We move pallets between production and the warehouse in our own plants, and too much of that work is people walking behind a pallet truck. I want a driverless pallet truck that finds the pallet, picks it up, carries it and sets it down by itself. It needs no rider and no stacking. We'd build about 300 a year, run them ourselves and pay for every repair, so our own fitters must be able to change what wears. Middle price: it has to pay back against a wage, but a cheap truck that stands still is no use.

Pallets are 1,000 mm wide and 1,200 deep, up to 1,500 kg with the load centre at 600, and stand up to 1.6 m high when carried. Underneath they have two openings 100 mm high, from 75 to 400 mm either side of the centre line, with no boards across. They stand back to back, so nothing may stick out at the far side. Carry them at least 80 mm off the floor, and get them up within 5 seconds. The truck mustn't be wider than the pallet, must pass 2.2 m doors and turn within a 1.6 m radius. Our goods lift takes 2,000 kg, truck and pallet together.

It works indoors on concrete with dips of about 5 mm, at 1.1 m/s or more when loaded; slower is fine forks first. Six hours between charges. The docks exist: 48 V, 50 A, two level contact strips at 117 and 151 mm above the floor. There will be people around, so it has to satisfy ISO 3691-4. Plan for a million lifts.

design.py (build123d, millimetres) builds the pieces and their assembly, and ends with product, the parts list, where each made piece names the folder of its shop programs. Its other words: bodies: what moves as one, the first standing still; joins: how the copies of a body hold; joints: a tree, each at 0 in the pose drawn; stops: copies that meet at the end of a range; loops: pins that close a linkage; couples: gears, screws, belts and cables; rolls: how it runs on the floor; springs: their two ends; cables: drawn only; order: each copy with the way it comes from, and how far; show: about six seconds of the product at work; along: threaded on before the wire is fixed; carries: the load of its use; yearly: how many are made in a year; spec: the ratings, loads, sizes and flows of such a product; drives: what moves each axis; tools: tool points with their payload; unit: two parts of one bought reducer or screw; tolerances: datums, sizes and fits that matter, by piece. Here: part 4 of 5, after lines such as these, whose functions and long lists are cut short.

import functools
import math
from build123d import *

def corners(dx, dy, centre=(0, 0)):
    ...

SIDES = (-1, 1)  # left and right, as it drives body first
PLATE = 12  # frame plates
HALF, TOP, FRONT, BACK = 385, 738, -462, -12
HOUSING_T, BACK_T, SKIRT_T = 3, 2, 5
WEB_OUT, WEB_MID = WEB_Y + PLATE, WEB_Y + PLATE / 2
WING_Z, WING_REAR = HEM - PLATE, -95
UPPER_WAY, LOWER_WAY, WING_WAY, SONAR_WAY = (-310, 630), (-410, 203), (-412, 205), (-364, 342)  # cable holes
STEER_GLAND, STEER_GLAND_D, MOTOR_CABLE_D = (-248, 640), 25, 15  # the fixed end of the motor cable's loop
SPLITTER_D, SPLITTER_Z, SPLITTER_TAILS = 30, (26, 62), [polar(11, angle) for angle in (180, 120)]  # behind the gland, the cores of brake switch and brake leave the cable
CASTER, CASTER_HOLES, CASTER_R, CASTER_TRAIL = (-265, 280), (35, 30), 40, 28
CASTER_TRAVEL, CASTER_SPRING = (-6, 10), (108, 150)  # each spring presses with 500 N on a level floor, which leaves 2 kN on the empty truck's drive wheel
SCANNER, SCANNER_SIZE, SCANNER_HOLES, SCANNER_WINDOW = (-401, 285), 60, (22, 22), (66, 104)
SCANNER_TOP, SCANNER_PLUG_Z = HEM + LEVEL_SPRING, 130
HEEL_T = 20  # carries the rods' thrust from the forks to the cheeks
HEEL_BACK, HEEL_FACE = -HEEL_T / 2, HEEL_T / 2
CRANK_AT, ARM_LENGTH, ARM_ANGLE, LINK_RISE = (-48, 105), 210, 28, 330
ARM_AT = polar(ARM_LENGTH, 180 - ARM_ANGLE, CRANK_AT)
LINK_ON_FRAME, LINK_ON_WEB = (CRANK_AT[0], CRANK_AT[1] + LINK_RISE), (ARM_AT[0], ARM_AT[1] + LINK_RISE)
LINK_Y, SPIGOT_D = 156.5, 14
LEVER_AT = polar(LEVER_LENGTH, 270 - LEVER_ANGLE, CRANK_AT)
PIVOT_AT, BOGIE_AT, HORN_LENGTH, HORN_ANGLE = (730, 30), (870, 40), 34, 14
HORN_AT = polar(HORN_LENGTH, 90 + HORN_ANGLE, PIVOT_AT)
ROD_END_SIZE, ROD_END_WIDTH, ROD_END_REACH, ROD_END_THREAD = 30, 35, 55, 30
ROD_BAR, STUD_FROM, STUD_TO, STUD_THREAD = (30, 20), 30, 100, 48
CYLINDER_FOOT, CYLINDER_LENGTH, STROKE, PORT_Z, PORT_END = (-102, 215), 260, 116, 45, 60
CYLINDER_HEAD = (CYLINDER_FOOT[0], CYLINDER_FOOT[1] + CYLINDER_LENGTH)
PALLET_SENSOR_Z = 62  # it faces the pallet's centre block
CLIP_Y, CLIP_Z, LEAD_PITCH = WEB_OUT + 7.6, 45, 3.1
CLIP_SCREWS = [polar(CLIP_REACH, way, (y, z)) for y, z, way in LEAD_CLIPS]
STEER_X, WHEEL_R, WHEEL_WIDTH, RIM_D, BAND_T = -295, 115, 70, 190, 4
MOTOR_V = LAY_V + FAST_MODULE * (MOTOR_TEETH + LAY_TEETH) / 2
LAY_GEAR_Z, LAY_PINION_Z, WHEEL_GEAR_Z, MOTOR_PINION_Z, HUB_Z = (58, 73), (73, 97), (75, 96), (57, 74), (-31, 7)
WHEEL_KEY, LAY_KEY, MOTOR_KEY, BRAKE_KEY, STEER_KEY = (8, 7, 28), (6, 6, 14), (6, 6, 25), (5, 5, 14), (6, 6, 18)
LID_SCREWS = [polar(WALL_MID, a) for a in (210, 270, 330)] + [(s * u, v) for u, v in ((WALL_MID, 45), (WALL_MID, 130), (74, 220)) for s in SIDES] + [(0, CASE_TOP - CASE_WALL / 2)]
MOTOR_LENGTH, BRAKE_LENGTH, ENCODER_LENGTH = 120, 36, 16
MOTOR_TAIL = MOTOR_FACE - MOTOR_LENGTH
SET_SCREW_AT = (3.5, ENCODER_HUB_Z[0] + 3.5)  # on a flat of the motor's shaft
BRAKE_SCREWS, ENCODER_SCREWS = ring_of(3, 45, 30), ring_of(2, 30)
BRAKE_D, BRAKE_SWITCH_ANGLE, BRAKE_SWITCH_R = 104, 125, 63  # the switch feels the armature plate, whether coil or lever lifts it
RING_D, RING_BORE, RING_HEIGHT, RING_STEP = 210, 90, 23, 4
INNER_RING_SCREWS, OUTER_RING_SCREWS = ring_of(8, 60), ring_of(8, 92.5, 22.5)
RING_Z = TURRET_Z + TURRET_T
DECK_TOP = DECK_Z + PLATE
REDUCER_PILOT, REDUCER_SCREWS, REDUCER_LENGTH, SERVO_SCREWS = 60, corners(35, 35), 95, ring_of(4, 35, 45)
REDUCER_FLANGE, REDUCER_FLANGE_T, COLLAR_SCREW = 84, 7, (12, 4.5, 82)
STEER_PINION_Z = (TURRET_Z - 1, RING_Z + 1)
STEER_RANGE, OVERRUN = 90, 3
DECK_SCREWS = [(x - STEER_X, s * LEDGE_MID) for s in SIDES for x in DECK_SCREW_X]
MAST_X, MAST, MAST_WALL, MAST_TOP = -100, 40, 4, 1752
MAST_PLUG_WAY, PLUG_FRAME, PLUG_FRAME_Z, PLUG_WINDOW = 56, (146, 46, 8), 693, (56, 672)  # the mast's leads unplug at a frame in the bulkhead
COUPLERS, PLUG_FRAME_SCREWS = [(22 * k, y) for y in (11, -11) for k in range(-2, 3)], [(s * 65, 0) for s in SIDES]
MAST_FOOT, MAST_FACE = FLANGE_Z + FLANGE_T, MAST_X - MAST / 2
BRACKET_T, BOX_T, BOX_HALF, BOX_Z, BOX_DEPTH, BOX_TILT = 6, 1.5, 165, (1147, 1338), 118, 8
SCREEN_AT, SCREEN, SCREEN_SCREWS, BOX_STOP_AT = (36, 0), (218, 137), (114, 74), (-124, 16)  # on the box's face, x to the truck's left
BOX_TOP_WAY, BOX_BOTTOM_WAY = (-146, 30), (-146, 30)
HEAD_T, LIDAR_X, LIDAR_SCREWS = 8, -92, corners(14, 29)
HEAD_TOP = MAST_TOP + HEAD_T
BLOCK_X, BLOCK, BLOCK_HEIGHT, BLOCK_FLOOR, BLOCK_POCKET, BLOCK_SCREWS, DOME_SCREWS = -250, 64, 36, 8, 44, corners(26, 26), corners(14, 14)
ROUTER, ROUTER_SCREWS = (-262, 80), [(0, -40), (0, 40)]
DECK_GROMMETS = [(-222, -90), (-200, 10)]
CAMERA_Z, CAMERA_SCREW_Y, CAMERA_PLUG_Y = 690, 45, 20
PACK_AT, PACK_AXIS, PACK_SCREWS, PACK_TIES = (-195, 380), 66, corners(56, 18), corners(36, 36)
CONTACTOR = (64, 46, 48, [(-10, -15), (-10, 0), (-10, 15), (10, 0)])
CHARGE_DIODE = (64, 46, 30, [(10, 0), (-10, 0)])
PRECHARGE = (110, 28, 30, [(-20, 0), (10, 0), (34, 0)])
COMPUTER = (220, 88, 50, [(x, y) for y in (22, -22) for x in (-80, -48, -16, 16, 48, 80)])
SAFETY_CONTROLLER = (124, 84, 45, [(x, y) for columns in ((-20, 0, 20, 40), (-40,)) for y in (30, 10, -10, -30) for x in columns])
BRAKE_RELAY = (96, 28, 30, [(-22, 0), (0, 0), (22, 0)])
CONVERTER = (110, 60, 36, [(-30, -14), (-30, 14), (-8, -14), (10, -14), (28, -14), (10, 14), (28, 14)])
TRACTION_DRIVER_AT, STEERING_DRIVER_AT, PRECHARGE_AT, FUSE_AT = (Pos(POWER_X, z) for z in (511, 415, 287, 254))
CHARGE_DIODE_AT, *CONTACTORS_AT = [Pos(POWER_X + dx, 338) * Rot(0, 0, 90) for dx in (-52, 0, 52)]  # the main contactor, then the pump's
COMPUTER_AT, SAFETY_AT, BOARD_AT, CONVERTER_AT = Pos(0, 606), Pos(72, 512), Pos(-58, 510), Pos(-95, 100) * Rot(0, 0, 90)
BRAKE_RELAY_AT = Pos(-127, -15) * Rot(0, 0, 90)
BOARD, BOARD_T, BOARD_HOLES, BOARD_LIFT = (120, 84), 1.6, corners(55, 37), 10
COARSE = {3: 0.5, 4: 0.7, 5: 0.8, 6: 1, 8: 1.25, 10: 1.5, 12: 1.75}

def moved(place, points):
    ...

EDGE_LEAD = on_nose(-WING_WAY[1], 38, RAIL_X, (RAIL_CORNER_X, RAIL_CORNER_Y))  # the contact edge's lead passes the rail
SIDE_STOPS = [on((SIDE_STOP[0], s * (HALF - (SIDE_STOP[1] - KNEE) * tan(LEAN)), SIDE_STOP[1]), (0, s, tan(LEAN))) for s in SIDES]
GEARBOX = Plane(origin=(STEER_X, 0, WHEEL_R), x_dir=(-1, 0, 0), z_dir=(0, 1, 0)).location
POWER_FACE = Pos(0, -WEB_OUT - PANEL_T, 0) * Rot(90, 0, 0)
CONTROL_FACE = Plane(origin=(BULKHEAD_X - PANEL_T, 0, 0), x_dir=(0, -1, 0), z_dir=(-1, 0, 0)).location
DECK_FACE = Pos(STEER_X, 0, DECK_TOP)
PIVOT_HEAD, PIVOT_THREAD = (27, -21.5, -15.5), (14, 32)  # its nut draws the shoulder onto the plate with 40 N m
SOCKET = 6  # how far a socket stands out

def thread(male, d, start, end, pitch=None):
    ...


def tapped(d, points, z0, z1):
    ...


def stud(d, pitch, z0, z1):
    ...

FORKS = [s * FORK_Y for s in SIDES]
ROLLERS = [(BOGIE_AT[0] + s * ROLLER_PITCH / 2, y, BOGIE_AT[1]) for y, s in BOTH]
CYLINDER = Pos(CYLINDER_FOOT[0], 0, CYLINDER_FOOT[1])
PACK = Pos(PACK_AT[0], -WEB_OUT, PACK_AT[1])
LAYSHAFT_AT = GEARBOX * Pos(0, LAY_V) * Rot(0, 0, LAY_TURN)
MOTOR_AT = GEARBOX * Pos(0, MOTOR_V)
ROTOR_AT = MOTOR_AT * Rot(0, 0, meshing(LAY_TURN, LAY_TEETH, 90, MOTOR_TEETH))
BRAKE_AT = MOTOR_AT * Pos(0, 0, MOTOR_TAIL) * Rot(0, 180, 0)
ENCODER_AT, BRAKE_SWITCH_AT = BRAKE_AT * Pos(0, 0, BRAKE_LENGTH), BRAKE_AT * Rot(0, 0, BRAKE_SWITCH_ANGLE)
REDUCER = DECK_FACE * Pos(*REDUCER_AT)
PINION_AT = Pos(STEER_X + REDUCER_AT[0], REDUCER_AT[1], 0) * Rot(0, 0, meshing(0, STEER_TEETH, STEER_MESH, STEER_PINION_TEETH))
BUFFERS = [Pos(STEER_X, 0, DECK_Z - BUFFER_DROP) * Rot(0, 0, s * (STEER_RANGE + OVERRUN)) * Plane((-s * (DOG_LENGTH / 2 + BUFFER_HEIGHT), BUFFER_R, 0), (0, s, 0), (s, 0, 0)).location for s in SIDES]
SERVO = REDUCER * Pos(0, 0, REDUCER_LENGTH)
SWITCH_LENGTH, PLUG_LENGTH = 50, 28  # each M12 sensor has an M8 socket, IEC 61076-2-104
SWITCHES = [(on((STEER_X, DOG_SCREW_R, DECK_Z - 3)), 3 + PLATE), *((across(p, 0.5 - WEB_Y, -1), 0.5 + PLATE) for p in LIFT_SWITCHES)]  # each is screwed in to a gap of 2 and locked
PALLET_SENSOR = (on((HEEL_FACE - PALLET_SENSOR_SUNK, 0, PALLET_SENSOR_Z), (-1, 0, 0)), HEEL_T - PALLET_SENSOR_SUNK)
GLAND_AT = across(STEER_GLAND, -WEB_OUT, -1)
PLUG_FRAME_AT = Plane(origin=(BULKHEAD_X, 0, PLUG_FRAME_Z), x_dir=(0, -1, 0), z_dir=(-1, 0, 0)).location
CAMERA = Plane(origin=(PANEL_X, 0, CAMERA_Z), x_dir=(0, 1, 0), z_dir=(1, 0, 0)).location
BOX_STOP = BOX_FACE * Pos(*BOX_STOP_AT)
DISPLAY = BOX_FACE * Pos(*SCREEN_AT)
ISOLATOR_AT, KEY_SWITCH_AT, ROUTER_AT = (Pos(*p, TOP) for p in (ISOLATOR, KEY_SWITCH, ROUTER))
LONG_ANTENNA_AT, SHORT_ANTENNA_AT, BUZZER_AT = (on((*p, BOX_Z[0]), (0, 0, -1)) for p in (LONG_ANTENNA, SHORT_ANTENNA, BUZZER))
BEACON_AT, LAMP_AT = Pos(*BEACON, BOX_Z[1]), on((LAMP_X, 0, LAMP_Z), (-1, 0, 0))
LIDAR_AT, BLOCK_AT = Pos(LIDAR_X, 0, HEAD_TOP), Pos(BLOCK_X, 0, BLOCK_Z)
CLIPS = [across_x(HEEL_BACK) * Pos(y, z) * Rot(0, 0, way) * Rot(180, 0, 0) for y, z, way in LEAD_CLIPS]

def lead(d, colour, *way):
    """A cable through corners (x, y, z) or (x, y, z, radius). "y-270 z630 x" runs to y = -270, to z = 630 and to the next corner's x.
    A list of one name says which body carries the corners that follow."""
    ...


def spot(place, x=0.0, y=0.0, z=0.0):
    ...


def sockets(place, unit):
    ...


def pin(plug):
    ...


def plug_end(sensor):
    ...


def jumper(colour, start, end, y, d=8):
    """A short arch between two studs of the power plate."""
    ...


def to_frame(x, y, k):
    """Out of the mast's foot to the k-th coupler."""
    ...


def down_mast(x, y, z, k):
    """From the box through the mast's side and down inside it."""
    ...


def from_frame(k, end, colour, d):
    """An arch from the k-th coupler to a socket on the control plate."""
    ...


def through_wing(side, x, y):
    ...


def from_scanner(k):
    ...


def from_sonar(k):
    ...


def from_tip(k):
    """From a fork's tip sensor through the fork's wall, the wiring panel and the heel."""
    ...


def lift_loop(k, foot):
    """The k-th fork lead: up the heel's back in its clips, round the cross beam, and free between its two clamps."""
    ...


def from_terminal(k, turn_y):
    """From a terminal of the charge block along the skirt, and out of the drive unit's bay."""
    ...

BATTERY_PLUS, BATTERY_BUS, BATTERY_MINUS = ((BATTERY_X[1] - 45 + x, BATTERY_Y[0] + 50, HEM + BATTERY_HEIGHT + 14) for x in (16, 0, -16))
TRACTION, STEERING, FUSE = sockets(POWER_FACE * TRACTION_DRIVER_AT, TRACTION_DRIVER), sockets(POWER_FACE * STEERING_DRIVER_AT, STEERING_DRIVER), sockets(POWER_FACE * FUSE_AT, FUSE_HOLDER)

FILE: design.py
MAIN_RELAY, PUMP_RELAY = (sockets(POWER_FACE * at, CONTACTOR) for at in CONTACTORS_AT)
DIODE, PRECHARGE_RELAY = sockets(POWER_FACE * CHARGE_DIODE_AT, CHARGE_DIODE), sockets(POWER_FACE * PRECHARGE_AT, PRECHARGE)
PC, SAFETY, RAIL_24 = sockets(CONTROL_FACE * COMPUTER_AT, COMPUTER), sockets(CONTROL_FACE * SAFETY_AT, SAFETY_CONTROLLER), sockets(DECK_FACE * CONVERTER_AT, CONVERTER)
BRAKE_CONTACTS = sockets(DECK_FACE * BRAKE_RELAY_AT, BRAKE_RELAY)
TO_BRAKE_SWITCH, TO_BRAKE = (spot(GLAND_AT, x, y, SPLITTER_Z[1]) for x, y in SPLITTER_TAILS)
MAST_SIDE, BAY_SIDE = ([spot(PLUG_FRAME_AT, x, y, z) for x, y in COUPLERS] for z in (-SOCKET, PLUG_FRAME[2] + SOCKET))
PUMP_MINUS, PUMP_PLUS = (spot(PACK, x, -PACK_AXIS, 195 + SOCKET) for x in (-18, 18))
GLAND_Z, ENCODER_PLUG = WHEEL_R + MOTOR_V + 70, spot(ENCODER_AT, 0, 28, ENCODER_LENGTH / 2)
ON_MAST, ON_HEEL = MAST_FACE - 4.5, HEEL_BACK - 1.6
# The motor cable lies free for 700 between its grip in the steering gear and its gland in the web: 130 degrees a metre at full lock, of the 180 that it is made for.
STEERING_LOOP = [(STEER_X, 0, 500, 60), (STEER_X, 128, 520, 60), (-418, 128, 555, 60), (-418, -10, 600, 60), (STEER_GLAND[0], -70, STEER_GLAND[1], 60)]
DISPLAY_COIL = [(ON_MAST, 0, 792, 44), (-250, -8, 792, 44), (-250, -8, 884, 44), (-155, 10, 884, 44), (-155, 10, 800, 44)]  # its spare length hangs in one turn at the mast's foot

# 48 V, 10 mm2: battery - isolator - 80 A fuse - main contactor - traction driver (37 A rated, 100 A peak), steering driver (30 A peak) and, by the
#   pump contactor, the pump motor (25 A). All returns meet on the traction driver's minus bar.
# Precharge: 47 ohms bridge the main contactor and fill the drivers' capacitors with 1 A; the contactor closes once they hold 90% of the battery's voltage.
# Charging, 50 A: contacts - ideal diode with its fuse - the isolator's battery side. It needs no coil, so a flat battery charges; the contacts are dead
#   away from the dock, and the isolator cuts the truck off from battery and dock alike.
# 24 V, 10 A, from the converter behind the 10 A fuse: computer, safety controller, IO board, and the logic and brake supply of both drivers, which so keep
#   their counts through a stop. The computer feeds lidars, router, display and camera.
# Traction motor, encoder, brake and brake switch: one torsion-rated hybrid cable. Motor and encoder: traction driver. Steering servo and its encoder: steering driver.
# Brake, 24 V 1 A: traction driver - the brake relay's two contacts in series - the cable's splitter - coil. The safety controller feeds the relay and reads its mirror
#   contact, so every stop lets the brake fall in whatever the driver does. It also reads the brake switch: a brake that stays open without current, as
#   when the hand release is latched, bars driving and sounds the buzzer.
# CAN: computer - IO board; computer - traction driver - steering driver; computer - battery.
# Stop circuit: three stop buttons, key switch, contact edge and both scanners - safety controller - both drivers' safe torque off, the brake
#   relay, and contacts in the leads of the pump contactor's coil and of the lowering valve. Stop buttons, key and edge also drop the main contactor;
#   a scanner's stop does not. The leads of both coils bring back a mirror contact, so that a welded contactor bars the next start.
# Both encoders' signals pass through the drivers to the safety controller. It picks the scanners' fields by speed and steering angle, and holds the truck
#   to 0.3 m/s forks first. Where the front fields let the dock reach the nose it allows 0.1 m/s: laden, the edge then gives 5 to trip, 8.5 in the 85 ms of
#   controller, relay and brake, and 3 in braking, or 17 of its 20.
# IO board outputs: lowering valve, pump contactor, precharge relay, two lamps, buzzer. Inputs: steering home, lift down, lift up, pallet sensor, two tip sensors, two sonars.
# Sensors unplug at the sensor, the housing's leads at its stop buttons, key switch and camera, and the mast's at the plug frame.
CABLES = [
    lead(12, "black", ["cylinder"], spot(CYLINDER, 0, -PORT_END, PORT_Z), ["chassis"], (CYLINDER_FOOT[0], -110, CYLINDER_FOOT[1] + PORT_Z), (-92, -WEB_OUT - PACK_AXIS - 20, CYLINDER_FOOT[1] + PORT_Z), "z", spot(PACK, 59, -PACK_AXIS - 20)),  # hose, 250 bar
    lead(MOTOR_CABLE_D, "orange", ["drive unit"], (STEER_X, 0, GLAND_Z), (STEER_X, 0, RING_Z + 4), ["chassis"], *STEERING_LOOP,
         (STEER_GLAND[0], -290, STEER_GLAND[1], 45), (TRACTION[11].X, -290, TRACTION[11].Z, 45), TRACTION[11]),
    lead(3, "black", ["drive unit"], (STEER_X, -11, GLAND_Z - 3), "y", spot(BRAKE_AT, 0, 56, 24)),
    lead(3, "yellow", ["drive unit"], (STEER_X - 7, -8, GLAND_Z - 3), *(spot(BRAKE_SWITCH_AT, BRAKE_SWITCH_R + SOCKET + out, 0, BRAKE_LENGTH / 2) for out in (14, 0))),
    lead(3, "grey", ["drive unit"], (STEER_X + 7, -8, GLAND_Z - 3), (STEER_X + 7, ENCODER_PLUG.Y, GLAND_Z - 3), ENCODER_PLUG),
    lead(8, "red", BATTERY_PLUS, "z555 x-180 y185 z655 x y", spot(ISOLATOR_AT, 12, 8, -52)),
    lead(8, "red", spot(ISOLATOR_AT, -12, 0, -52), "z650 x-50 y-240 z590 y-300 z410 x-220 z x", FUSE[0]),
    lead(8, "black", BATTERY_MINUS, "z545 y185 z640 x-50 y-205 z580 x-240 y-270 z x", TRACTION[5]),
    jumper("red", FUSE[2], MAIN_RELAY[2], -266),
    jumper("red", MAIN_RELAY[0], TRACTION[2], -266),
    jumper("red", MAIN_RELAY[1], PUMP_RELAY[0], -282),
    jumper("red", FUSE[1], PRECHARGE_RELAY[0], -232, 3),
    jumper("red", PRECHARGE_RELAY[1], MAIN_RELAY[0] - Vector(0, 0, 5.5), -248, 3),
    lead(8, "red", PUMP_RELAY[2], "y-265 z430 x-245 y-185 x z610 y", PUMP_PLUS),
    lead(8, "black", PUMP_MINUS, "z610 y-315 x z", TRACTION[4]),
    lead(8, "red", *from_terminal(0, -118), "y-250 x-345 z270 x z", DIODE[1]),
    lead(8, "black", *from_terminal(1, -102), "y-335 z415 x-340 z x", TRACTION[0]),
    lead(8, "red", DIODE[0], "y-255 x-345 z420 x-250 y-185 x-155 z655 x y", spot(ISOLATOR_AT, 12, -8, -52)),
    jumper("black", TRACTION[3], STEERING[2], -282),
    jumper("red", PUMP_RELAY[1], STEERING[3], -266),
    lead(7, "orange", STEERING[0], "y-250 z460 x-285 z640 y z", spot(SERVO, 38, 0, 70)),
    lead(5, "green", STEERING[1], "y-245 x-420 y-195 z x-330 y", spot(SERVO, 38, 0, 102)),
    lead(4, "red", FUSE[3], "y-235 z460 x-330 z610 y-75 x z495 y", RAIL_24[0]),
    lead(4, "black", TRACTION[1], "y-250 z545 x-330 z615 y-75 x z485 y", RAIL_24[1]),
    lead(5, "grey", RAIL_24[2], "z y", SAFETY[8]),
    lead(5, "grey", RAIL_24[3], "z485 y155 x-285 z y", PC[6]),
    lead(5, "grey", RAIL_24[4], "z485 x-215 y65 z y", pin("supply")),
    lead(4, "grey", RAIL_24[5], "z490 x-440 z605 y-155 x-320 y-190 z575 x y-250 z", TRACTION[7]),
    lead(4, "grey", RAIL_24[6], "z485 x-440 z635 y-155 x-335 y-260 x z", STEERING[5]),
    lead(4, "purple", PC[9], "x-240 z x-210 y", pin("bus")),
    lead(4, "purple", PC[11], "x z615 y-265 z", TRACTION[10]),
    lead(4, "purple", TRACTION[6], "y-270 x-440 z y-240 x", STEERING[4]),
    lead(4, "purple", PC[0], "x-285 y194 z575 x y", BATTERY_BUS),
    lead(4, "green", PC[8], "x-245 z x-215 y", SAFETY[4]),
    lead(4, "yellow", SAFETY[12], "x-310 y-150 z610 y-255 x z", TRACTION[8]),  # safe torque off
    lead(4, "yellow", SAFETY[13], "x-300 y-155 z605 y-190 z570 x-370 y-240 z465 x z", STEERING[6]),
    lead(4, "green", SAFETY[14], "x-295 y-150 z630 x y-250 z", TRACTION[9]),  # encoder signals
    lead(4, "green", SAFETY[15], "x-268 y-145 z610 x y-205 x-275 z y-240 x", STEERING[7]),
    lead(4, "yellow", SAFETY[7], "x-315 y-150 z605 y-215 x-270 z y-250 x", MAIN_RELAY[3]),
    lead(4, "yellow", TRACTION[12], "y-255 x-270 z620 x-320 y-98 z500 y-66 x y", BRAKE_CONTACTS[1]),  # the brake's supply
    lead(4, "yellow", BRAKE_CONTACTS[2], "z510 y-60 x-328 y-95 z y-260 x", TO_BRAKE),
    lead(4, "yellow", SAFETY[19], "x-230", (*tuple(BRAKE_CONTACTS[0])[:2], SAFETY[19].Z), BRAKE_CONTACTS[0]),
    lead(3, "yellow", TO_BRAKE_SWITCH, "y-252 x-300 y-130 z570 x-255 z y", SAFETY[18]),  # the brake switch
    lead(4, "yellow", spot(SIDE_STOPS[0], z=-38 - SOCKET), spot(SIDE_STOPS[0], z=-64), (-150, -250, 680), (-318, -230, 680), "z648 y-135 z580 x-240 z y", SAFETY[2]),
    lead(4, "yellow", spot(SIDE_STOPS[1], z=-38 - SOCKET), spot(SIDE_STOPS[1], z=-64), (-310, 230, 645), "y140 x-260 z y", SAFETY[0]),
    lead(4, "yellow", spot(KEY_SWITCH_AT, z=-34 - SOCKET), "z620 x-285 y-140 z y", SAFETY[3]),
    lead(4, "yellow", spot(EDGE_LEAD), (-455, -WING_WAY[1], 38), "x-412", (WING_WAY[0], -WING_WAY[1], 70), *through_wing(-1, 4, -4), "z240 x-440 z620 x-290 y-150 z y", SAFETY[11]),
    lead(5, "yellow", *from_scanner(0), "z305 x-270 z605 x-305 y-155 z y", SAFETY[10]),
    lead(5, "yellow", *from_scanner(1), "z195", (WING_WAY[0] + 3, 185, 240), "z655 x-300 y x-230 z", SAFETY[9]),
    lead(3, "black", *from_sonar(0), "z205 y-185 x-265 z615 x-290 y-160 x-205 y-100 z y", pin("left sonar")),
    lead(3, "black", *from_sonar(1), "z205 y185 x-390 z620 x-335 y160 x-215 y z", pin("right sonar")),
    lead(4, "grey", pin("valve"), "x-185 y-10 z490 x-220 z y", SAFETY[5] + Vector(0, 2.5, 0)),
    lead(4, "grey", SAFETY[5] - Vector(0, 2.5, 0), "x-220 z605 y-155 x-295 y-200 x-260 z y-345 x", spot(PACK, 0, -152)),
    lead(3, "grey", pin("pump coil"), "x-180 y-2 x-225 z y", SAFETY[6] + Vector(0, 2.5, 0)),
    lead(4, "yellow", SAFETY[6] - Vector(0, 2.5, 0), "x-225 z610 y-155 x-295 y-190 x-265 z395 y-250 x z", PUMP_RELAY[3]),
    lead(3, "grey", pin("precharge"), "x-175 z520 y-12 x-215 z615 y-135 x-300 y-195 x-270 z y-230 x", PRECHARGE_RELAY[2]),
    lead(3, "black", plug_end(SWITCHES[0]), "z500 x-175 y z", pin("steering home")),
    lead(3, "black", plug_end(SWITCHES[1]), "y-260 z590 x-285 z625 y-130 z555 x-215 y x-175 z", pin("lift down")),
    lead(3, "black", plug_end(SWITCHES[2]), "y-254 z590 x-335 z615 y-125 z440 x-175 y z", pin("lift up")),
    lead(3, "black", *from_tip(0), "x-26", (-26, -148, CLIP_Z + LEAD_PITCH), (ON_HEEL, -130, CLIP_Z + LEAD_PITCH), *lift_loop(0, CLIP_Z + LEAD_PITCH), "z485 x-335 z590 x-290 z615 y160 x-266 z y", pin("left tip")),
    lead(3, "black", ["fork frame"], plug_end(PALLET_SENSOR), "x-83", (-83, 17, CLIP_Z), (ON_HEEL, 28, CLIP_Z), *lift_loop(1, CLIP_Z), "z570 x-280 z630 y155 z y", pin("pallet")),
    lead(3, "black", *from_tip(1), "x-34", (-34, CLIP_Y + LEAD_PITCH, CLIP_Z), *lift_loop(2, CLIP_Z), "z485 x-335 z615 y160 x-205 y z", pin("right tip")),
    lead(4, "blue", spot(CAMERA, CAMERA_PLUG_Y, 0, -SOCKET), "x-60 y140 x-110 z650 y z", MAST_SIDE[5]),  # with slack to draw the housing back and unplug it
    lead(6, "green", (MAST_X + 11, 0, HEAD_TOP), *to_frame(11, 0, 6)),
    lead(6, "white", spot(BLOCK_AT, -36 - SOCKET, 0, -17), "x-316", (-300, 0, 1715, 90), (-212, 0, 1665, 55), (-165, 0, 1738, 21), (ON_MAST, 0, 1700), (ON_MAST, 0, 1440, 100),
         (BOX_TOP_WAY[0], BOX_TOP_WAY[1] - 2, 1385, 60), (BOX_TOP_WAY[0], BOX_TOP_WAY[1] - 2, BOX_Z[1] - 5), "z1308 x-192 y-44 z y", *down_mast(4, 0, 6, 7)),
    lead(3, "black", spot(LAMP_AT, z=-14), "x-294 y40 x-200", (-158, 46, 1862, 30), (-158, 46, 1745, 30), (ON_MAST, 6, 1690, 30), (ON_MAST, 6, 1440, 100),
         (BOX_TOP_WAY[0], BOX_TOP_WAY[1] + 3.5, 1385, 60), (BOX_TOP_WAY[0], BOX_TOP_WAY[1] + 3.5, BOX_Z[1] - 5), "z1296 y z", *down_mast(6, 7, 4, 0)),
    lead(3, "black", spot(BEACON_AT, z=-12), "z1312 y-28 z y", *down_mast(1, 7, 0, 1)),
    lead(3, "black", spot(BUZZER_AT, z=-30), "z1216 y z", *down_mast(-4, 7, -4, 2)),
    lead(4, "yellow", spot(BOX_STOP, z=-38), spot(BOX_STOP, z=-42), "x-152 z1284 y z", *down_mast(1, -7, 1, 4)),
    lead(3, "black", spot(LONG_ANTENNA_AT, z=-12), "z y", *down_mast(-7, 1, -6, 8)),
    lead(3, "black", spot(SHORT_ANTENNA_AT, z=-12), "z1212 y-26 z y", *down_mast(-7, -4, -6, 3)),
    *(from_frame(k, end, colour, d) for k, end, colour, d in (
        (0, pin("warning lamp"), "black", 3), (1, pin("signal lamp"), "black", 3), (2, pin("buzzer"), "black", 3), (3, PC[10], "black", 3), (4, SAFETY[1], "yellow", 4),
        (5, PC[1], "blue", 4), (6, PC[2], "green", 6), (7, PC[3], "white", 6), (8, PC[7], "black", 3))),
    lead(6, "black", spot(DISPLAY, z=-BOX_T - 22 - SOCKET), spot(DISPLAY, z=-BOX_T - 32), "x z1176 y", (*BOX_BOTTOM_WAY, BOX_Z[0] + 5), (*BOX_BOTTOM_WAY, 1100, 60), (ON_MAST, 0, 1040, 100),
         *DISPLAY_COIL, (*DECK_GROMMETS[1], 766, 25), (*DECK_GROMMETS[1], 700), (-228, PC[4].Y, 680), (-228, PC[4].Y, PC[4].Z), PC[4]),
    lead(6, "white", spot(ROUTER_AT, 0, 20, 46 + SOCKET), (ROUTER[0], ROUTER[1] + 20, 905, 55), (-150, 60, 890, 50), (-150, -50, 830, 45), (*DECK_GROMMETS[0], 790, 30), (*DECK_GROMMETS[0], TOP - 8), "z705 y-160 x-180 z x-230 y", PC[5]),
]


# The product

def made(material, finish, *names, **words):
    return {name: {"folder": name.lower().replace(" ", "_"), "material": material, "finish": finish, **words} for name in names}


def standard(size, *names, **words):
    return {name: {"bought": size, **words} for name in names}


def unit(title, parts, **words):
    """A bought unit: its parts with finish, grams and threads."""
    return {name: {"bought": title, "finish": part[0], "grams": part[1], **({"threads": part[2]} if part[2:] else {}), **words} for name, part in parts.items()}


def n(name, *numbers):
    return [f"{name}-{k}" for k in numbers]


def first(name, count):
    return n(name, *range(1, count + 1))


def one(*names):
    return [f"{name}-1" for name in names]


def share(name, k, count):
    """The k-th run of so many copies, counted from 0."""
    return n(name, *range(k * count + 1, (k + 1) * count + 1))


def join(kind, these, those):
    """Joins copies in pairs, or each of these to the one other."""
    return [[a, b, kind] for a, b in zip(these, those * len(these) if len(those) == 1 else those)]


def put(copies, way=None, travel=None, **words):
    return {"put": copies, **({"from": list(way), "travel": travel} if way else {}), **words}


def from_both_sides(copies, travel):
    return [put([copy], (0, s, 0), travel) for copy, s in zip(copies, SIDES)]


def group(name, *steps):
    return {"group": name, "steps": list(steps)}


def hinge(name, on_body, moves, at, axis=(0, 1, 0), **words):
    return {"name": name, "type": "hinge", "on": on_body, "moves": moves, "at": list(at), "axis": list(axis), **words}


def xyz(point, y=0):
    return [point[0], y, point[1]]


def facing(place):
    return [round(v, 5) for v in place.z_axis.direction]


UP, DOWN, FORE, AFT, LEFT, RIGHT = (0, 0, 1), (0, 0, -1), (-1, 0, 0), (1, 0, 0), (0, -1, 0), (0, 1, 0)
HANDS = list(enumerate(("left", "right")))
FORK_COPIES = one("Left fork", "Right fork")
BLACK, ZINC, STEEL = "#1d1e21 paint", "zinc steel", "steel"
S235, S355, DC01, CRMO, CASE_STEEL = "mild steel S235", "structural steel S355", "steel DC01", "alloy steel 42CrMo4", "case-hardening steel 16MnCr5"
DARK, YELLOW, RED = "#202124 plastic", "#e8b923 plastic", "#c8281e plastic"
SENSOR_THREADS = stud(12, 1, 0, SWITCH_LENGTH) + stud(8, 1, SWITCH_LENGTH, SWITCH_LENGTH + SOCKET)
SPRUNG_CASTER = "swivel caster 80x36, 160 high, 16 travel, on a compression spring: wire 6, outer 56, free length 54, 2.5 active coils, ground ends, 42 N/mm"

PIECES = {
    **made(S235, BLACK, "Base plate", "Deck", "Left wing", "Right wing", "Top plate", "Side post", "Cover lug", "Skirt", "Bumper rail",
           "Housing", "Mast deck", "Tip boss", "Mast", "Mast flange", "Head plate", "Box bracket", "Battery clamp", "Deck ledge", "Tie bar", "Scanner plate", "Panel ramp"),
    **made(DC01, BLACK, "Back panel", "Box back", "Box front", "Wiring panel"),
    **made(S355, BLACK, "Web", "Bulkhead", "Cylinder lug", "Stop lug", "Heel plate", "Left fork", "Right fork", "Root doubler", "Fork nose", "Cheek", "Cross beam", "Cylinder rib", "Link rib", "Crank tube", "Lift arm", "Crank lever", "Guide link",
           "Roller arm", "Arm tube", "Bogie plate"),
    **made(S355, ZINC, "Rod stud", "Rod bar", "Rod eye", "Rod gusset", "Stop dog"),
    **made("steel C45", ZINC, "Rod end", "End washer", "Shaft cap"),
    **made(CRMO, STEEL, "Crank shaft", "Pivot pin", "Cylinder pin", "Crank pin", "Rod pin", "Bogie pin", "Arm shaft", "Roller axle", "Wheel shaft"),  # from quenched and tempered bar
    **made(CRMO, ZINC, "Wheel washer"),
    **made(CASE_STEEL, STEEL, "Layshaft", "Lay gear", "Wheel gear", "Motor pinion", "Steering pinion"),
    **made("steel C45", STEEL, "Steering gear", "Gear spacer"),
    **made("cast iron", "#5b6066 paint", "Gear case"),
    **made("ductile iron", "#5b6066 paint", "Wheel centre"),
    **made("aluminium 6061-T6", "aluminium", "Case lid", "Sensor block"),
    **made("aluminium 5052-H32", "aluminium", "Sensor arm", "Power plate", "Control plate"),
    **made("ABS", "#1f72d8 paint", "Cover"),
    **made("FR4", "green plastic", "IO board"),
    **standard("ISO4762 M3x6", "Board screw"),
    **standard("ISO4762 M4x8", "Power unit screw", "Control unit screw"),
    **standard("ISO4762 M4x10", "Router screw", "Encoder screw", "Converter screw", "Relay screw"),
    **standard("ISO4762 M4x12", "Collar screw"),
    **standard("ISO4762 M4x16", "Servo screw", "Lidar screw", "Obstacle lidar screw", "Plug frame screw"),
    **standard("ISO4762 M4x20", "Clamp screw"),
    **standard("ISO4762 M5x12", "Scanner screw"),
    **standard("ISO4762 M5x20", "Charge block screw"),
    **standard("ISO4762 M5x25", "Levelling screw with thread lock"),
    **standard("ISO4762 M6x16", "Battery screw", "Plate screw", "Reducer screw"),
    **standard("ISO4762 M6x20", "Arm screw", "Pack screw"),
    **standard("ISO4762 M6x25", "Motor screw"),
    **standard("ISO4762 M6x45", "Brake screw"),
    **standard("ISO4762 M8x16", "Pinion screw with thread lock", "Pump screw"),
    **standard("ISO4762 M8x30", "Outer ring screw"),
    **standard("ISO4762 M8x40", "Inner ring screw"),
    **standard("ISO4762 M10x25", "End screw with thread lock", "Mast screw", "Deck screw"),
    **standard("ISO4762 M12x35", "Wheel screw with thread lock"),
    **standard("ISO4026 M4x4", "Hub set screw"),
    **standard("ISO7380 M4x8", "Camera screw", "Box screw", "Display screw", finish="blackened steel"),
    **standard("ISO7380 M4x12", "Block screw", "Clip screw"),
    **standard("ISO7380 M6x8", "Bracket screw"),
    **standard("ISO7380 M6x12", "Cover screw", "Housing screw", "Mast deck screw", finish="blackened steel"),
    **standard("ISO10642 M6x12", "Cap screw with thread lock"),
    **standard("ISO10642 M6x25", "Lid screw"),
    **standard("ISO10642 M6x30", "Dog screw"),
    **standard("ISO10642 M8x20", "Caster screw"),
    **standard("ISO10642 M10x35", "Turret screw"),
    **standard("ISO2338 6x20", "Lid dowel"),
    **standard("ISO2338 8x20", "Mast dowel"),
    **standard("ISO2338 8x24", "Turret dowel"),
    **standard("thin nut ISO 8675 M12x1", "Sensor nut", "Fitting nut", finish=ZINC, material=S235, threads=[thread(False, 12, (0, 0, 0), (0, 0, 6), 1)]),
    **standard("thin nut ISO 8675 M20x1.5", "Rod nut", finish=ZINC, material=S235, threads=[thread(False, 20, (0, 0, 0), (0, 0, 10), 1.5)]),
    **standard("ISO7040 M12", "Pivot nut"),
    **standard("ISO7089 M12", "Pivot washer"),
    **standard("washer ISO 7092 21x34x3", "Arm shim", finish=ZINC, material=S235),
    **standard("washer DIN 9021 8.4x24x2", "Pinion washer", finish=ZINC, material=S235),
    **standard("spacer sleeve 6.4x8x3.2", "Cover sleeve", finish="brass", material="brass C360"),
    **standard("CLINCH M4", "Box nut"),
    **standard("CLINCH M6", "Arm nut"),
    **standard("BEARING 6004", "Lay bearing outer", "Lay bearing inner"),
    **standard("BEARING 6005", "Lid bearing outer", "Lid bearing inner"),
    **standard("BEARING 6204", "Roller bearing outer", "Roller bearing inner"),
    **standard("circlip DIN 471 20x1.2", "Bogie circlip", "Cylinder circlip", "Crank pin clip", finish="blackened steel", material="spring steel"),
    **standard("circlip DIN 471 18x1.2", "Rod pin clip", finish="blackened steel", material="spring steel"),
    **standard("support washer DIN 988 20x28x2", "Roller shim", finish=STEEL, material="spring steel"),
    **standard("spring pin ISO 8752 5x36", "Spring pin", finish="blackened steel", material="spring steel"),
    # The lined bushes run dry, and bear 140 MPa at this slow swing.
    **standard("PTFE-lined flanged bronze bush 18x20x17", "Rod eye bush", finish="bronze", material="phosphor bronze"),
    **standard("PTFE-lined flanged bronze bush 20x23x16.5", "Rod end bush", "Arm bush", finish="bronze", material="phosphor bronze"),
    **standard("PTFE-lined flanged bronze bush 20x23x11.5", "Link bush", "Bogie bush", finish="bronze", material="phosphor bronze"),
    **standard("PTFE-lined flanged bronze bush 30x34x26", "Crank bush", finish="bronze", material="phosphor bronze"),
    **{name: {"bought": "parallel key DIN 6885 A {}x{}x{}".format(*size), "finish": STEEL, "material": "steel C45"}
       for name, size in (("Wheel key", WHEEL_KEY), ("Lay key", LAY_KEY), ("Motor key", MOTOR_KEY), ("Brake key", BRAKE_KEY), ("Steering key", STEER_KEY))},

    **unit("deep groove ball bearing 6207, 35x72x17", {"Main bearing outer": (STEEL, 190), "Main bearing inner": (STEEL, 95)}, material="bearing steel 100Cr6"),
    **unit("radial shaft seal 35x62x7", {"Shaft seal": ("black rubber", 20)}, material="rubber NBR"),
    **unit("sealing end cap VK 28x4, rubber on a steel cup", {"Sealing cap": ("black rubber", 6)}, material="rubber NBR"),
    **unit("press-on tyre 230x70x190, polyurethane on a steel band", {"Drive tyre": ("#b9a98a plastic", 880)}, material="TPU"),
    **unit("press-on tyre 230x70x190, polyurethane on a steel band", {"Tyre band": (STEEL, 1340)}, material=S355),
    **unit("pallet truck load roller 80x91 for 6204, cast polyurethane 92 A bonded to its core, 600 kg", {"Roller tread": ("#d9cdb4 plastic", 195)}, material="TPU"),
    **unit("pallet truck load roller 80x91 for 6204, cast polyurethane 92 A bonded to its core, 600 kg", {"Roller core": (STEEL, 1290)}, material="steel C45"),
    **unit("traction servo motor 48 V 1.5 kW 6 N m 2400 rpm, with a keyed hollow shaft 18 H6 for a shank pinion", {
        "Traction motor": ("#2a2c30 paint", 5600, tapped(6, BRAKE_SCREWS, MOTOR_TAIL, MOTOR_TAIL + 12)),
        "Traction rotor": (STEEL, 2400)}),
    **unit("spring-applied brake 16 N m, 24 V 25 W, with latching hand release and release monitoring switch", {
        "Brake": (ZINC, 1800, tapped(4, ENCODER_SCREWS, BRAKE_LENGTH, BRAKE_LENGTH - 9)), "Brake disc": ("dark grey paint", 200), "Brake switch": (DARK, 15)}),
    **unit("hollow-shaft safety encoder, sine and cosine, 1024 periods, PL d", {
        "Motor encoder": ("aluminium", 90), "Encoder hub": (STEEL, 25, [thread(False, 4, (9, 0, SET_SCREW_AT[1]), (SET_SCREW_AT[0], 0, SET_SCREW_AT[1]))])}),
    **unit("sealed four-point slewing ring bearing 90x210x27", {"Slewing ring inner": (STEEL, 1900), "Slewing ring outer": (STEEL, 2900, tapped(8, OUTER_RING_SCREWS, RING_STEP + RING_HEIGHT, RING_STEP))}),
    **unit("two-stage planetary reducer 40:1, frame 80, 110 N m", {
        "Reducer housing": ("aluminium", 1500, tapped(4, SERVO_SCREWS, REDUCER_LENGTH, REDUCER_LENGTH - 11)),
        "Reducer output": (STEEL, 900, tapped(8, [(0, 0)], STEER_PINION_Z[0] - DECK_TOP, STEER_PINION_Z[0] - DECK_TOP + 17)),
        "Reducer input": (STEEL, 250, [thread(False, 4, (COLLAR_SCREW[0], -0.75, COLLAR_SCREW[2]), (COLLAR_SCREW[0], -12, COLLAR_SCREW[2]))])}),
    **unit("servo motor 48 V 400 W 1.27 N m 3000 rpm with absolute safety encoder", {"Steering servo": ("#2a2c30 paint", 950), "Steering rotor": (STEEL, 400)}),
    **unit("polyurethane buffer 20x10 with M6 stud", {"Stop buffer": ("black rubber", 8, stud(6, 1, 0, -10))}),
    **unit(SPRUNG_CASTER, {
        "Caster plate": (ZINC, 750, tapped(8, corners(*CASTER_HOLES), WING_Z, WING_Z - 10)), "Caster slider": (ZINC, 340), "Caster fork": (ZINC, 520), "Caster wheel": ("#b9a98a plastic", 450)}),
    **unit(SPRUNG_CASTER, {"Caster spring": ("blackened steel", 155)}, material="spring steel"),
    **unit("polyurethane spring 12x5.5, 10 high when free", {"Levelling pad": ("#b9a98a plastic", 1)}, material="TPU"),
    **unit("single-acting hydraulic cylinder, 45 mm bore, 116 stroke, 160 bar, with hose-burst valve 6 l/min", {"Cylinder barrel": (BLACK, 2200), "Cylinder rod": ("chrome", 1800)}),
    **unit("hydraulic manifold with gear pump 1.1 cc, check valve, relief valve 150 bar, lowering valve 24 V 18 W and pressure-compensated flow regulator 3 l/min",
           {"Pump block": ("aluminium", 2600, tapped(6, moved(Pos(0, -PACK_AXIS), PACK_TIES), 30, -30))}),
    **unit("pump motor 48 V 1 kW 3000 rpm", {"Pump motor": ("#2a2c30 paint", 4600)}),
    **unit("oil tank 0.7 l with breather, filled", {"Oil tank": ("white plastic", 800)}),
    **unit("LiFePO4 battery 48 V 46 Ah with protection board, thermistor and fuse", {"Battery": ("#3a3d42 paint", 26000)}),
    **unit("servo driver 48 V 100 A peak, 24 V logic supply, CAN, safe torque off, encoder outlet", {"Traction driver": ("aluminium", 1100)}),
    **unit("servo driver 48 V 30 A peak, 24 V logic supply, CAN, safe torque off, encoder outlet", {"Steering driver": ("aluminium", 450)}),
    **unit("DC contactor 48 V 125 A with mirror contact, coil 24 V 4 W", {"Contactor": (DARK, 320)}),
    **unit("precharge relay 48 V with resistor 47 ohm 25 W, coil 24 V", {"Precharge relay": (DARK, 90)}),
    **unit("ideal-diode module 80 V 60 A with 63 A fuse", {"Charge diode": ("aluminium", 160)}),
    **unit("fuse holder 80 V with an 80 A main fuse and a 10 A control fuse", {"Main fuse": (DARK, 110)}),
    **unit("fanless industrial computer 24 V 40 W with Ethernet switch and CAN", {"Computer": ("#6d7177 paint", 1300)}),
    **unit("two-channel safety controller 24 V 5 W with speed and angle monitor for two axes", {"Safety controller": (YELLOW, 400)}),
    **unit("safety relay, two force-guided contacts 24 V 4 A DC-13 in series, with mirror contact and varistor, coil 24 V 1 W", {"Brake relay": (YELLOW, 110)}),
    **unit("frame with ten keyed feed-through connectors: eight M12, 50 V 0.5 to 4 A, and two coaxial, 50 ohm", {"Mast plug frame": (DARK, 240)}),
    **unit("DC converter 48 V to 24 V 240 W with fused inlet", {"Converter": ("aluminium", 420)}),
    **unit("hexagon standoff M3x10, male and female", {"Board standoff": ("brass", 2, stud(3, 0.5, 0, -4) + tapped(3, [(0, 0)], BOARD_LIFT, BOARD_LIFT - 6))}, material="brass C360"),
    **unit("safety contact edge 40x28", {"Contact edge": ("black rubber", 1300)}, material="rubber EPDM"),
    **unit("charging brush plate 48 V 50 A", {"Charge block": ("#3f9a5c plastic", 400), "Charge contact": ("copper", 45)}),
    **unit("ultrasonic sensor M18 24 V", {"Ultrasonic sensor": ("aluminium", 25, stud(18, 1, 0, -14))}),
    **unit("safety laser scanner 270 degrees, 24 V 4 W", {"Safety scanner": (DARK, 300, tapped(5, corners(*SCANNER_HOLES), SCANNER_TOP, SCANNER_TOP - 12)), "Scanner window": ("#0c0c0e plastic", 50)}),
    **unit("inductive proximity switch M12 24 V, range 4", {"Proximity switch": ("chrome", 25, SENSOR_THREADS)}),
    **unit("photoelectric sensor M12 24 V", {"Tip sensor": ("chrome", 25, SENSOR_THREADS)}),
    **unit("photoelectric sensor M12 24 V with background suppression", {"Pallet sensor": ("chrome", 25, SENSOR_THREADS)}),
    **unit("moulded M8 plug of a sensor lead, 3 poles, IP67", {"Sensor plug": (DARK, 6, [thread(False, 8, (0, 0, 0), (0, 0, SOCKET + 1), 1)])}),
    **unit("emergency stop button 22 mm, two contacts", {"Emergency stop": (YELLOW, 40, stud(22, 1.5, 0, -16)), "Guarded emergency stop": (YELLOW, 70, stud(22, 1.5, 0, -16)), "Stop button": (RED, 10)}),
    **unit("battery isolator switch 48 V 125 A", {"Isolator": (DARK, 220, stud(22, 1.5, -HOUSING_T, 8)), "Isolator knob": (RED, 10)}),
    **unit("key switch 22 mm with key", {"Key switch": (DARK, 50, stud(22, 1.5, 0, -16))}),
    **unit("panel nut M22x1.5", {"Panel nut": (ZINC, 8, [thread(False, 22, (0, 0, 0), (0, 0, 4), 1.5)])}),
    **unit("star knob 32 with M6x16 stud", {"Cover knob": (DARK, 14, stud(6, 1, 0, -16))}),
    **unit("radio router, PoE 24 V 5 W", {"Radio router": ("#8b8d90 paint", 260, tapped(4, ROUTER_SCREWS, 0, 9))}),
    **unit("slit rubber grommet 16 for 3 mm sheet", {"Deck grommet": ("black rubber", 2)}, material="rubber EPDM"),
    **unit("rubber grommet 16 for 1.5 mm sheet", {"Box grommet": ("black rubber", 2)}, material="rubber EPDM"),
    **unit("rubber grommet 70 for 12 mm plate", {"Web grommet": ("black rubber", 12)}, material="rubber EPDM"),
    **unit("rubber grommet 42 for 12 mm plate", {"Charge lead grommet": ("black rubber", 7)}, material="rubber EPDM"),
    **unit("rubber grommet 26 for 12 mm plate", {"Wing grommet": ("black rubber", 4)}, material="rubber EPDM"),
    **unit("strain-relief clamp for three 3 mm leads", {"Cable clamp": (DARK, 4)}),
    **unit("saddle clip for three 3 mm leads", {"Lead clip": (DARK, 1)}),
    **unit("split cable gland M25x1.5 for 15 mm, with strain relief", {"Motor cable gland": (DARK, 20, stud(STEER_GLAND_D, 1.5, 0, -PLATE))}),
    **unit("junction moulded onto the hybrid motor cable, with plugged tails 24 V 3 A for brake and brake switch", {"Motor cable splitter": (DARK, 25)}),
    **unit("split cable entry plug 60 for 15 mm, with strain relief", {"Motor cable grip": ("black rubber", 70)}, material="rubber EPDM"),
    **unit("hook-and-loop cable strap 22 mm", {"Cable strap": ("white plastic", 4)}, material="fabric", flexible=True),
    **unit("depth camera, USB 5 V 3 W", {"Pallet camera": ("aluminium", 90, tapped(4, [(s * CAMERA_SCREW_Y, 0) for s in SIDES], 0, 9))}),
    **unit("touch display 10.1 inch, 24 V 8 W", {"Display": ("#14171c plastic", 750, tapped(4, corners(*SCREEN_SCREWS), -BOX_T, -BOX_T - 9))}),
    **unit("4G antenna with M12 base", {"Antenna base": (YELLOW, 30, stud(12, 1, 0, -12)), "Antenna whip": (DARK, 20)}),
    **unit("WLAN antenna with M12 base", {"Short antenna": (DARK, 15, stud(12, 1, 0, -12))}),
    **unit("buzzer 22 mm, 24 V 0.5 W", {"Buzzer": (DARK, 20, stud(22, 1.5, 0, -16))}),
    **unit("LED signal lamp 24 V 2 W", {"Signal lamp": ("white plastic", 45, stud(12, 1, 0, -12))}),
    **unit("LED warning lamp 24 V 3 W", {"Warning lamp": ("white plastic", 40, stud(12, 1, 0, -14))}),
    **unit("navigation lidar 360 degrees, 24 V 8 W", {"Lidar foot": (DARK, 120, tapped(4, LIDAR_SCREWS, 0, 10)), "Navigation lidar": ("#dcdcde paint", 420), "Lidar window": ("#0c0c0e plastic", 60)}),
    **unit("hemispherical 3D lidar, 24 V 7 W", {"Obstacle lidar": (DARK, 260, tapped(4, DOME_SCREWS, 0, -10)), "Obstacle lidar neck": ("aluminium", 90), "Obstacle lidar window": ("#16263c plastic", 150)}),
}
PIECES["Rod end"]["threads"] = [thread(False, 20, (ROD_END_REACH, 0, 0), (ROD_END_REACH - ROD_END_THREAD, 0, 0), 1.5)]
PIECES["Pivot pin"]["threads"] = stud(12, COARSE[12], *PIVOT_THREAD)
PIECES["Heel plate"]["threads"] = [thread(False, 12, (0, PALLET_SENSOR_Z, 0), (0, PALLET_SENSOR_Z, HEEL_T), 1)] + tapped(4, CLIP_SCREWS, 0, 8)
PIECES["Tip boss"]["threads"] = [thread(False, 12, (0, 0, 0), (0, 0, PLATE), 1)]
PIECES["Rod stud"]["threads"] = stud(20, 1.5, STUD_FROM, STUD_FROM + STUD_THREAD)

BODIES = {
    "chassis": one("Base plate"),
    "drive unit": [*one("Gear case", "Case lid", "Shaft seal", "Sealing cap", "Main bearing outer", "Lid bearing outer", "Traction motor", "Brake", "Brake switch", "Motor encoder", "Steering gear", "Slewing ring inner", "Motor cable grip"),
                   *first("Lid screw", len(LID_SCREWS)), *first("Lid dowel", 2), *first("Lay bearing outer", 2), *first("Motor screw", 4), *first("Brake screw", 3),
                   *first("Encoder screw", 2), *first("Turret screw", 6), *first("Turret dowel", 2), "Stop dog-1", *first("Dog screw", 2), *first("Inner ring screw", 8)],
    "drive wheel": one("Wheel shaft", "Wheel gear", "Gear spacer", "Wheel centre", "Tyre band", "Drive tyre", "Main bearing inner", "Lid bearing inner", "Wheel washer", "Wheel screw with thread lock") + first("Wheel key", 2),
    "layshaft": one("Layshaft", "Lay gear", "Lay key") + first("Lay bearing inner", 2),
    "traction rotor": one("Traction rotor", "Motor pinion", "Motor key", "Brake disc", "Brake key", "Encoder hub", "Hub set screw"),
    "steering pinion": one("Steering pinion", "Steering key", "Pinion washer", "Pinion screw with thread lock", "Reducer output"),
    "steering rotor": one("Steering rotor", "Reducer input", "Collar screw"),
    "cylinder": one("Cylinder barrel"),
    "piston": one("Cylinder rod"),
    "crank": [*one("Crank tube"), *first("Lift arm", 2), *first("Crank lever", 4), *first("Crank bush", 2), *n("Link bush", 1, 4), *first("Crank pin", 2), *first("Crank pin clip", 4)],
    "fork frame": [*one("Heel plate", "Cross beam", "Crank shaft"), *FORK_COPIES,
                   *(c for name in ("Fork nose", "Tip boss", "Wiring panel", "Panel ramp", "Cheek", "Cylinder rib", "Link rib", "Tip sensor", "Arm shaft", "Shaft cap", "Cap screw with thread lock") for c in first(name, 2)),
                   *first("Lead clip", len(CLIPS)), *first("Clip screw", len(CLIPS)),
                   *first("Root doubler", 4), *first("Arm shim", 4), *first("End washer", 2), *first("End screw with thread lock", 2),
                   "Pallet sensor-1", *one("Cable clamp", "Clamp screw"), *n("Sensor nut", 4, 5, 6), *n("Sensor plug", 4, 5, 6),
                   *(c for name in ("Pivot pin", "Pivot washer", "Pivot nut") for c in n(name, 3, 6)), "Cylinder pin-2", *n("Cylinder circlip", 3, 4)],
}
JOINTS = [
    hinge("steering", "chassis", "drive unit", (STEER_X, 0, RING_Z + 14), UP, range=[-STEER_RANGE, STEER_RANGE]),
    hinge("steering pinion", "chassis", "steering pinion", REDUCER.position, UP),
    hinge("steering rotor", "chassis", "steering rotor", SERVO.position, UP),
    hinge("drive wheel", "drive unit", "drive wheel", GEARBOX.position),
    hinge("layshaft", "drive unit", "layshaft", (LAYSHAFT_AT * Pos(0, 0, LAY_PINION_Z[0])).position),
    hinge("traction rotor", "drive unit", "traction rotor", MOTOR_AT.position),
    hinge("cylinder", "chassis", "cylinder", xyz(CYLINDER_FOOT)),
    {"name": "lift", "type": "slide", "on": "cylinder", "moves": "piston", "at": xyz(CYLINDER_HEAD), "axis": list(UP), "range": [0, STROKE]},
    hinge("lift arms", "chassis", "crank", xyz(ARM_AT)),
    hinge("crank shaft", "crank", "fork frame", xyz(CRANK_AT)),
]
LOOPS = [{"between": ["piston", "fork frame"], "at": xyz(CYLINDER_HEAD), "axis": list(RIGHT)}]
WHEELS, SPRINGS = [["drive wheel", "Drive tyre-1"]], []
STOPS = [{"joint": "lift", "at": end, "between": one("Cylinder rod", "Cylinder barrel")} for end in (0, STROKE)]
for k, hand in HANDS:
    s, y = SIDES[k], FORKS[k]
    BODIES |= {
        f"{hand} link": n("Guide link", k + 1) + n("Link bush", 3 * k + 2, 3 * k + 3),
        f"{hand} rod": [c for name, count in (("Rod end", 1), ("Rod nut", 1), ("Rod stud", 1), ("Rod bar", 1), ("Rod eye", 1), ("Rod gusset", 2), ("Rod end bush", 2), ("Rod eye bush", 2)) for c in share(name, k, count)],
        f"{hand} roller arm": [c for name, count in (("Roller arm", 2), ("Arm tube", 1), ("Arm bush", 2), ("Rod pin", 1), ("Rod pin clip", 2), ("Bogie pin", 1), ("Bogie circlip", 2)) for c in share(name, k, count)],
        f"{hand} bogie": [c for name, count in (("Bogie plate", 2), ("Bogie bush", 2), ("Roller axle", 2), ("Spring pin", 4), ("Roller bearing inner", 4), ("Roller shim", 4)) for c in share(name, k, count)],
        f"{hand} caster slider": n("Caster slider", k + 1),
        f"{hand} caster": n("Caster fork", k + 1),
        f"{hand} caster wheel": n("Caster wheel", k + 1),
    }
    JOINTS += [
        hinge(f"{hand} link", "chassis", f"{hand} link", xyz(LINK_ON_WEB, s * LINK_Y)),
        hinge(f"{hand} rod", "crank", f"{hand} rod", xyz(LEVER_AT, y)),
        hinge(f"{hand} roller arm", "fork frame", f"{hand} roller arm", xyz(PIVOT_AT, y)),
        hinge(f"{hand} bogie", f"{hand} roller arm", f"{hand} bogie", xyz(BOGIE_AT, y), range=[-60, 8], after={"lift": STROKE}, holds_by="load"),
        {"name": f"{hand} suspension", "type": "slide", "on": "chassis", "moves": f"{hand} caster slider", "at": [CASTER[0], s * CASTER[1], sum(CASTER_SPRING) / 2], "axis": list(UP),
         "range": list(CASTER_TRAVEL), "holds_by": "load"},
        hinge(f"{hand} caster", f"{hand} caster slider", f"{hand} caster", (CASTER[0], s * CASTER[1], CASTER_SPRING[0] - 6), UP),
        hinge(f"{hand} caster wheel", f"{hand} caster", f"{hand} caster wheel", (CASTER[0] + CASTER_TRAIL, s * CASTER[1], CASTER_R)),
    ]
    LOOPS += [{"between": [f"{hand} link", "fork frame"], "at": xyz(LINK_ON_FRAME, s * LINK_Y), "axis": list(RIGHT)},
              {"between": [f"{hand} rod", f"{hand} roller arm"], "at": xyz(HORN_AT, y), "axis": list(RIGHT)}]
    WHEELS.append([f"{hand} caster wheel", f"Caster wheel-{k + 1}"])
    SPRINGS.append({"copy": f"Caster spring-{k + 1}", "from": ["chassis", [CASTER[0], s * CASTER[1], CASTER_SPRING[1]]], "to": [f"{hand} caster slider", [CASTER[0], s * CASTER[1], CASTER_SPRING[0]]]})
    STOPS += [{"joint": f"{hand} suspension", "at": end, "between": n("Caster slider", k + 1) + n("Caster plate", k + 1)} for end in CASTER_TRAVEL]
    for i, which in enumerate(("heelward", "tipward"), 2 * k):
        name = f"{hand} {which} roller"
        BODIES[name] = n("Roller core", i + 1) + n("Roller tread", i + 1) + share("Roller bearing outer", i, 2)
        JOINTS.append(hinge(name, f"{hand} bogie", name, ROLLERS[i]))
        WHEELS.append([name, f"Roller tread-{i + 1}"])

# Forks, doublers and cheeks are bevelled with the grinder and welded through onto the heel plate, with the weld returned round their lower edges; they are
#   drawn square, simplified. All other welds are MAG fillet welds, throat 4 on plates; the thin sheets are stitched.
# Lift arms and crank levers are bevelled likewise and welded through onto the crank tube, with the weld returned round the hubs' ends; they are drawn square
# Along the tube's flats and for 6 beyond, where the rod ends pass, the welds are dressed flush with the levers
# The screws of drive unit, steering, casters and mast get thread lock. The gear case is packed with grease, and its lid and motor pad get liquid sealant.
JOINS = [
    *(j for other in one("Base plate", "Bulkhead", "Top plate", "Tie bar") for j in join("weld", first("Web", 2), [other])),
    *join("weld", first("Deck ledge", 2), first("Web", 2)),
    *join("weld", first("Stop lug", 2), one("Deck")),
    *join("weld", one("Top plate") + first("Cylinder lug", 2), one("Bulkhead")),
    *(j for others in (first("Web", 2), first("Side post", 2), first("Cover lug", 2), one("Skirt")) for j in join("weld", one("Left wing", "Right wing"), others)),
    *join("weld", first("Side post", 2) + one("Bumper rail", "Skirt"), one("Base plate")),
    *join("weld", one("Back panel"), one("Housing")),
    *join("glue", one("Contact edge"), one("Bumper rail")),  # it is clipped into its own carrier strip, which is bonded on
    *join("weld", [*FORK_COPIES, *first("Root doubler", 4), *first("Cheek", 2), "Cross beam-1", *first("Cylinder rib", 2), *first("Link rib", 2)], one("Heel plate")),
    *join("weld", first("Cheek", 2) + first("Cylinder rib", 2) + first("Link rib", 2), one("Cross beam")),
    *join("weld", first("Fork nose", 2) + first("Wiring panel", 2) + first("Panel ramp", 2), FORK_COPIES * 3),
    *join("weld", first("Root doubler", 4) + first("Tip boss", 2), n("Left fork", 1, 1) + n("Right fork", 1, 1) + first("Fork nose", 2)),
    *join("weld", first("Lift arm", 2) + first("Crank lever", 4), one("Crank tube")),
    *join("weld", first("Rod stud", 2) + first("Rod eye", 2), first("Rod bar", 2) * 2),
    *join("weld", first("Rod gusset", 4) * 2, n("Rod bar", 1, 1, 2, 2) + n("Rod eye", 1, 1, 2, 2)),
    *join("weld", first("Roller arm", 4), n("Arm tube", 1, 1, 2, 2)),
    *join("weld", one("Mast flange", "Head plate", "Box bracket"), one("Mast")),
    *join("press", first("Crank bush", 2), one("Crank tube")),
    *join("press", first("Link bush", 6), ["Lift arm-1", *n("Guide link", 1, 1), "Lift arm-2", *n("Guide link", 2, 2)]),
    *join("press", first("Rod end bush", 4) + first("Rod eye bush", 4), n("Rod end", 1, 1, 2, 2) + n("Rod eye", 1, 1, 2, 2)),
    *join("press", first("Arm bush", 4) + first("Bogie bush", 4), first("Roller arm", 4) + first("Bogie plate", 4)),
    *join("press", first("Spring pin", 8), n("Bogie plate", 1, 2, 1, 2, 3, 4, 3, 4)),  # slit and 5.5 when free; drawn as driven in
    *join("press", first("Roller bearing outer", 8), n("Roller core", 1, 1, 2, 2, 3, 3, 4, 4)),
    *join("press", one("Shaft seal", "Sealing cap"), one("Gear case")),  # their rubber is 0.3 over the bore, and the seal's lip is sprung; drawn as fitted
    *join("press", one("Main bearing outer", "Lay bearing outer") + first("Lid dowel", 2) + first("Turret dowel", 2), one("Gear case")),
    *join("press", one("Main bearing inner", "Lid bearing inner", "Wheel centre") + first("Wheel key", 2), one("Wheel shaft")),
    *join("press", first("Lay bearing inner", 2) + one("Lay gear", "Lay key"), one("Layshaft")),
    *join("press", one("Motor pinion", "Motor key", "Brake key"), one("Traction rotor", "Motor pinion", "Traction rotor")),
    *join("press", one("Brake disc"), one("Traction rotor")),  # the hub is keyed and pressed on, and the disc slides on its splines
    *join("clamp", one("Reducer input"), one("Steering rotor")),
    *join("press", one("Motor cable grip") + first("Mast dowel", 2), one("Steering gear", "Top plate", "Top plate")),
    *join("press", one("Steering pinion", "Steering key"), one("Reducer output")),
    *join("press", one("Tyre band"), one("Wheel centre")),
    *join("press", first("Charge contact", 2) + one("Isolator knob"), n("Charge block", 1, 1) + one("Isolator")),  # they come fitted in their units, and the knob turns
    *join("press", first("Box nut", 4), one("Box front")),
    *join("press", first("Arm nut", 2), one("Sensor arm")),
    *join("snap", first("Deck grommet", 2) + first("Box grommet", 2), n("Mast deck", 1, 1) + n("Box front", 1, 1)),
    *join("snap", first("Bogie circlip", 4) + first("Cylinder circlip", 4) + first("Crank pin clip", 4) + first("Rod pin clip", 4),
          [c for name in ("Bogie pin", "Cylinder pin", "Crank pin", "Rod pin") for c in n(name, 1, 1, 2, 2)]),
    *join("snap", first("Web grommet", 2) + one("Charge lead grommet") + first("Wing grommet", 2), n("Web", 1, 2, 1) + one("Left wing", "Right wing")),
    *join("tie", first("Cable strap", 2), one("Mast")),
]


def running_gear(k, hand):
    """Builds one fork's rod, roller arm and bogie into one group."""
    mine = lambda name, count=1: share(name, k, count)
    steps = []
    for i in (2 * k, 2 * k + 1):
        bearings = zip(share("Roller bearing outer", i, 2), share("Roller bearing inner", i, 2), SIDES)
        steps.append(group(f"roller {i + 1}", put(n("Roller core", i + 1) + n("Roller tread", i + 1)),
                           *(put([outer, inner], (0, s, 0), 30) for outer, inner, s in bearings), put(n("Roller axle", i + 1), RIGHT, 130), *from_both_sides(share("Roller shim", i, 2), 30)))
    plates, bushes = mine("Bogie plate", 2), mine("Bogie bush", 2)
    steps.append(group(f"{hand} bogie", put(plates[:1]), put(bushes[:1], LEFT, 20), *(put([f"@roller {i + 1}"], RIGHT, 30) for i in (2 * k, 2 * k + 1)),
                       put(plates[1:], RIGHT, 30), put(bushes[1:], RIGHT, 20), put(mine("Spring pin", 4), UP, 70)))
    steps.append(group(f"{hand} rod", put(mine("Rod bar")), put(mine("Rod stud"), FORE, 20), put(mine("Rod eye"), AFT, 20), *from_both_sides(mine("Rod gusset", 2), 70),
                       *from_both_sides(mine("Rod eye bush", 2), 20), put(mine("Rod nut"), FORE, 60), put(mine("Rod end"), FORE, 40), *from_both_sides(mine("Rod end bush", 2), 20)))
    steps.append(group(f"{hand} running gear", put(mine("Arm tube")), *from_both_sides(mine("Roller arm", 2), 20), *from_both_sides(mine("Arm bush", 2), 20),
                       put([f"@{hand} bogie"], UP, 100), put(mine("Bogie pin"), RIGHT, 170), *from_both_sides(mine("Bogie circlip", 2), 15),
                       put([f"@{hand} rod"], UP, 60), put(mine("Rod pin"), RIGHT, 170), *from_both_sides(mine("Rod pin clip", 2), 15)))
    return steps


def under_fork(k, hand):
    mine = lambda name, count=1: share(name, k, count)
    outward, inward = (0, SIDES[k], 0), (0, -SIDES[k], 0)
    return [put([f"@{hand} running gear"], DOWN, 100), put(mine("Arm shim", 2), DOWN, 50), put(mine("Arm shaft"), outward, 200), put(mine("Shaft cap"), inward, 20),
            put(mine("Cap screw with thread lock"), inward, 20), put(mine("Crank pin"), outward, 160), *from_both_sides(mine("Crank pin clip", 2), 15)]


def pivots(k):
    outward, mine = (0, SIDES[k], 0), lambda name: share(name, k, 3)
    inward = [0, -55 * SIDES[k], 0]
    return [put(mine("Pivot pin")[:2], path=[inward, [-260, 0, 0]]), put(mine("Pivot pin")[2:], path=[inward, [-45, 0, 0], [0, 0, 190], [0, 400 * SIDES[k], 0]]), put(mine("Pivot washer"), outward, 25), put(mine("Pivot nut"), outward, 25)]


ORDER = [
    put(one("Base plate")), put(one("Bumper rail"), DOWN, 50), put(n("Web", 1), UP, 50),
    group("bulkhead", put(one("Bulkhead")), put(first("Cylinder lug", 2), AFT, 20)),
    put(["@bulkhead"], RIGHT, 50), put(n("Web", 2), RIGHT, 50), put(first("Deck ledge", 2) + one("Tie bar"), FORE, 320), put(one("Top plate"), UP, 30), put(first("Side post", 2), UP, 50),
    put(one("Left wing", "Right wing"), UP, 600), put(one("Skirt"), FORE, 330), put(first("Cover lug", 2), UP, 50),

    group("deck", put(one("Deck")), put(first("Stop lug", 2), DOWN, 20), *(put(n("Stop buffer", k), facing(place), 20) for k, place in enumerate(BUFFERS, 1)),
          put(one("Proximity switch"), UP, 40), put(one("Sensor nut"), UP, 50), put(one("Sensor plug"), UP, 15)),
    put(["@deck"], FORE, 320), put(first("Deck screw", len(DECK_SCREWS)), UP, 40), put(first("Mast dowel", 2), UP, 25),
    group("steering drive", put(one("Reducer housing", "Reducer output", "Reducer input")), put(one("Steering key"), PINION_AT.x_axis.direction, 20), put(one("Steering pinion"), DOWN, 40),
          put(one("Pinion washer"), DOWN, 20), put(one("Pinion screw with thread lock"), DOWN, 30), put(one("Steering servo", "Steering rotor"), UP, 40), put(first("Servo screw", 4), UP, 130),
          put(one("Collar screw"), RIGHT, 55)),

    group("wheel shaft", put(one("Wheel shaft")), put(one("Main bearing outer", "Main bearing inner"), LEFT, 80), put(one("Gear spacer"), RIGHT, 70)),
    group("layshaft", put(one("Layshaft")), put(one("Lay key"), LAYSHAFT_AT.x_axis.direction, 20), put(one("Lay gear"), LEFT, 40),
          put(one("Lay bearing outer", "Lay bearing inner"), LEFT, 25)),
    group("motor pinion", put(one("Motor pinion")), put(one("Motor key"), ROTOR_AT.x_axis.direction, 20)),
    group("traction motor", put(one("Traction motor", "Traction rotor")), put(["@motor pinion"], RIGHT, 45),
          put(one("Brake key"), ROTOR_AT.x_axis.direction, 20), put(one("Brake", "Brake disc", "Brake switch"), LEFT, 70), put(first("Brake screw", 3), LEFT, 60),
          put(one("Motor encoder", "Encoder hub"), LEFT, 30), put(first("Encoder screw", 2), LEFT, 30), put(one("Hub set screw"), ROTOR_AT.x_axis.direction, 15)),
    group("wheel", put(one("Wheel centre")), put(one("Tyre band", "Drive tyre"), LEFT, 80)),
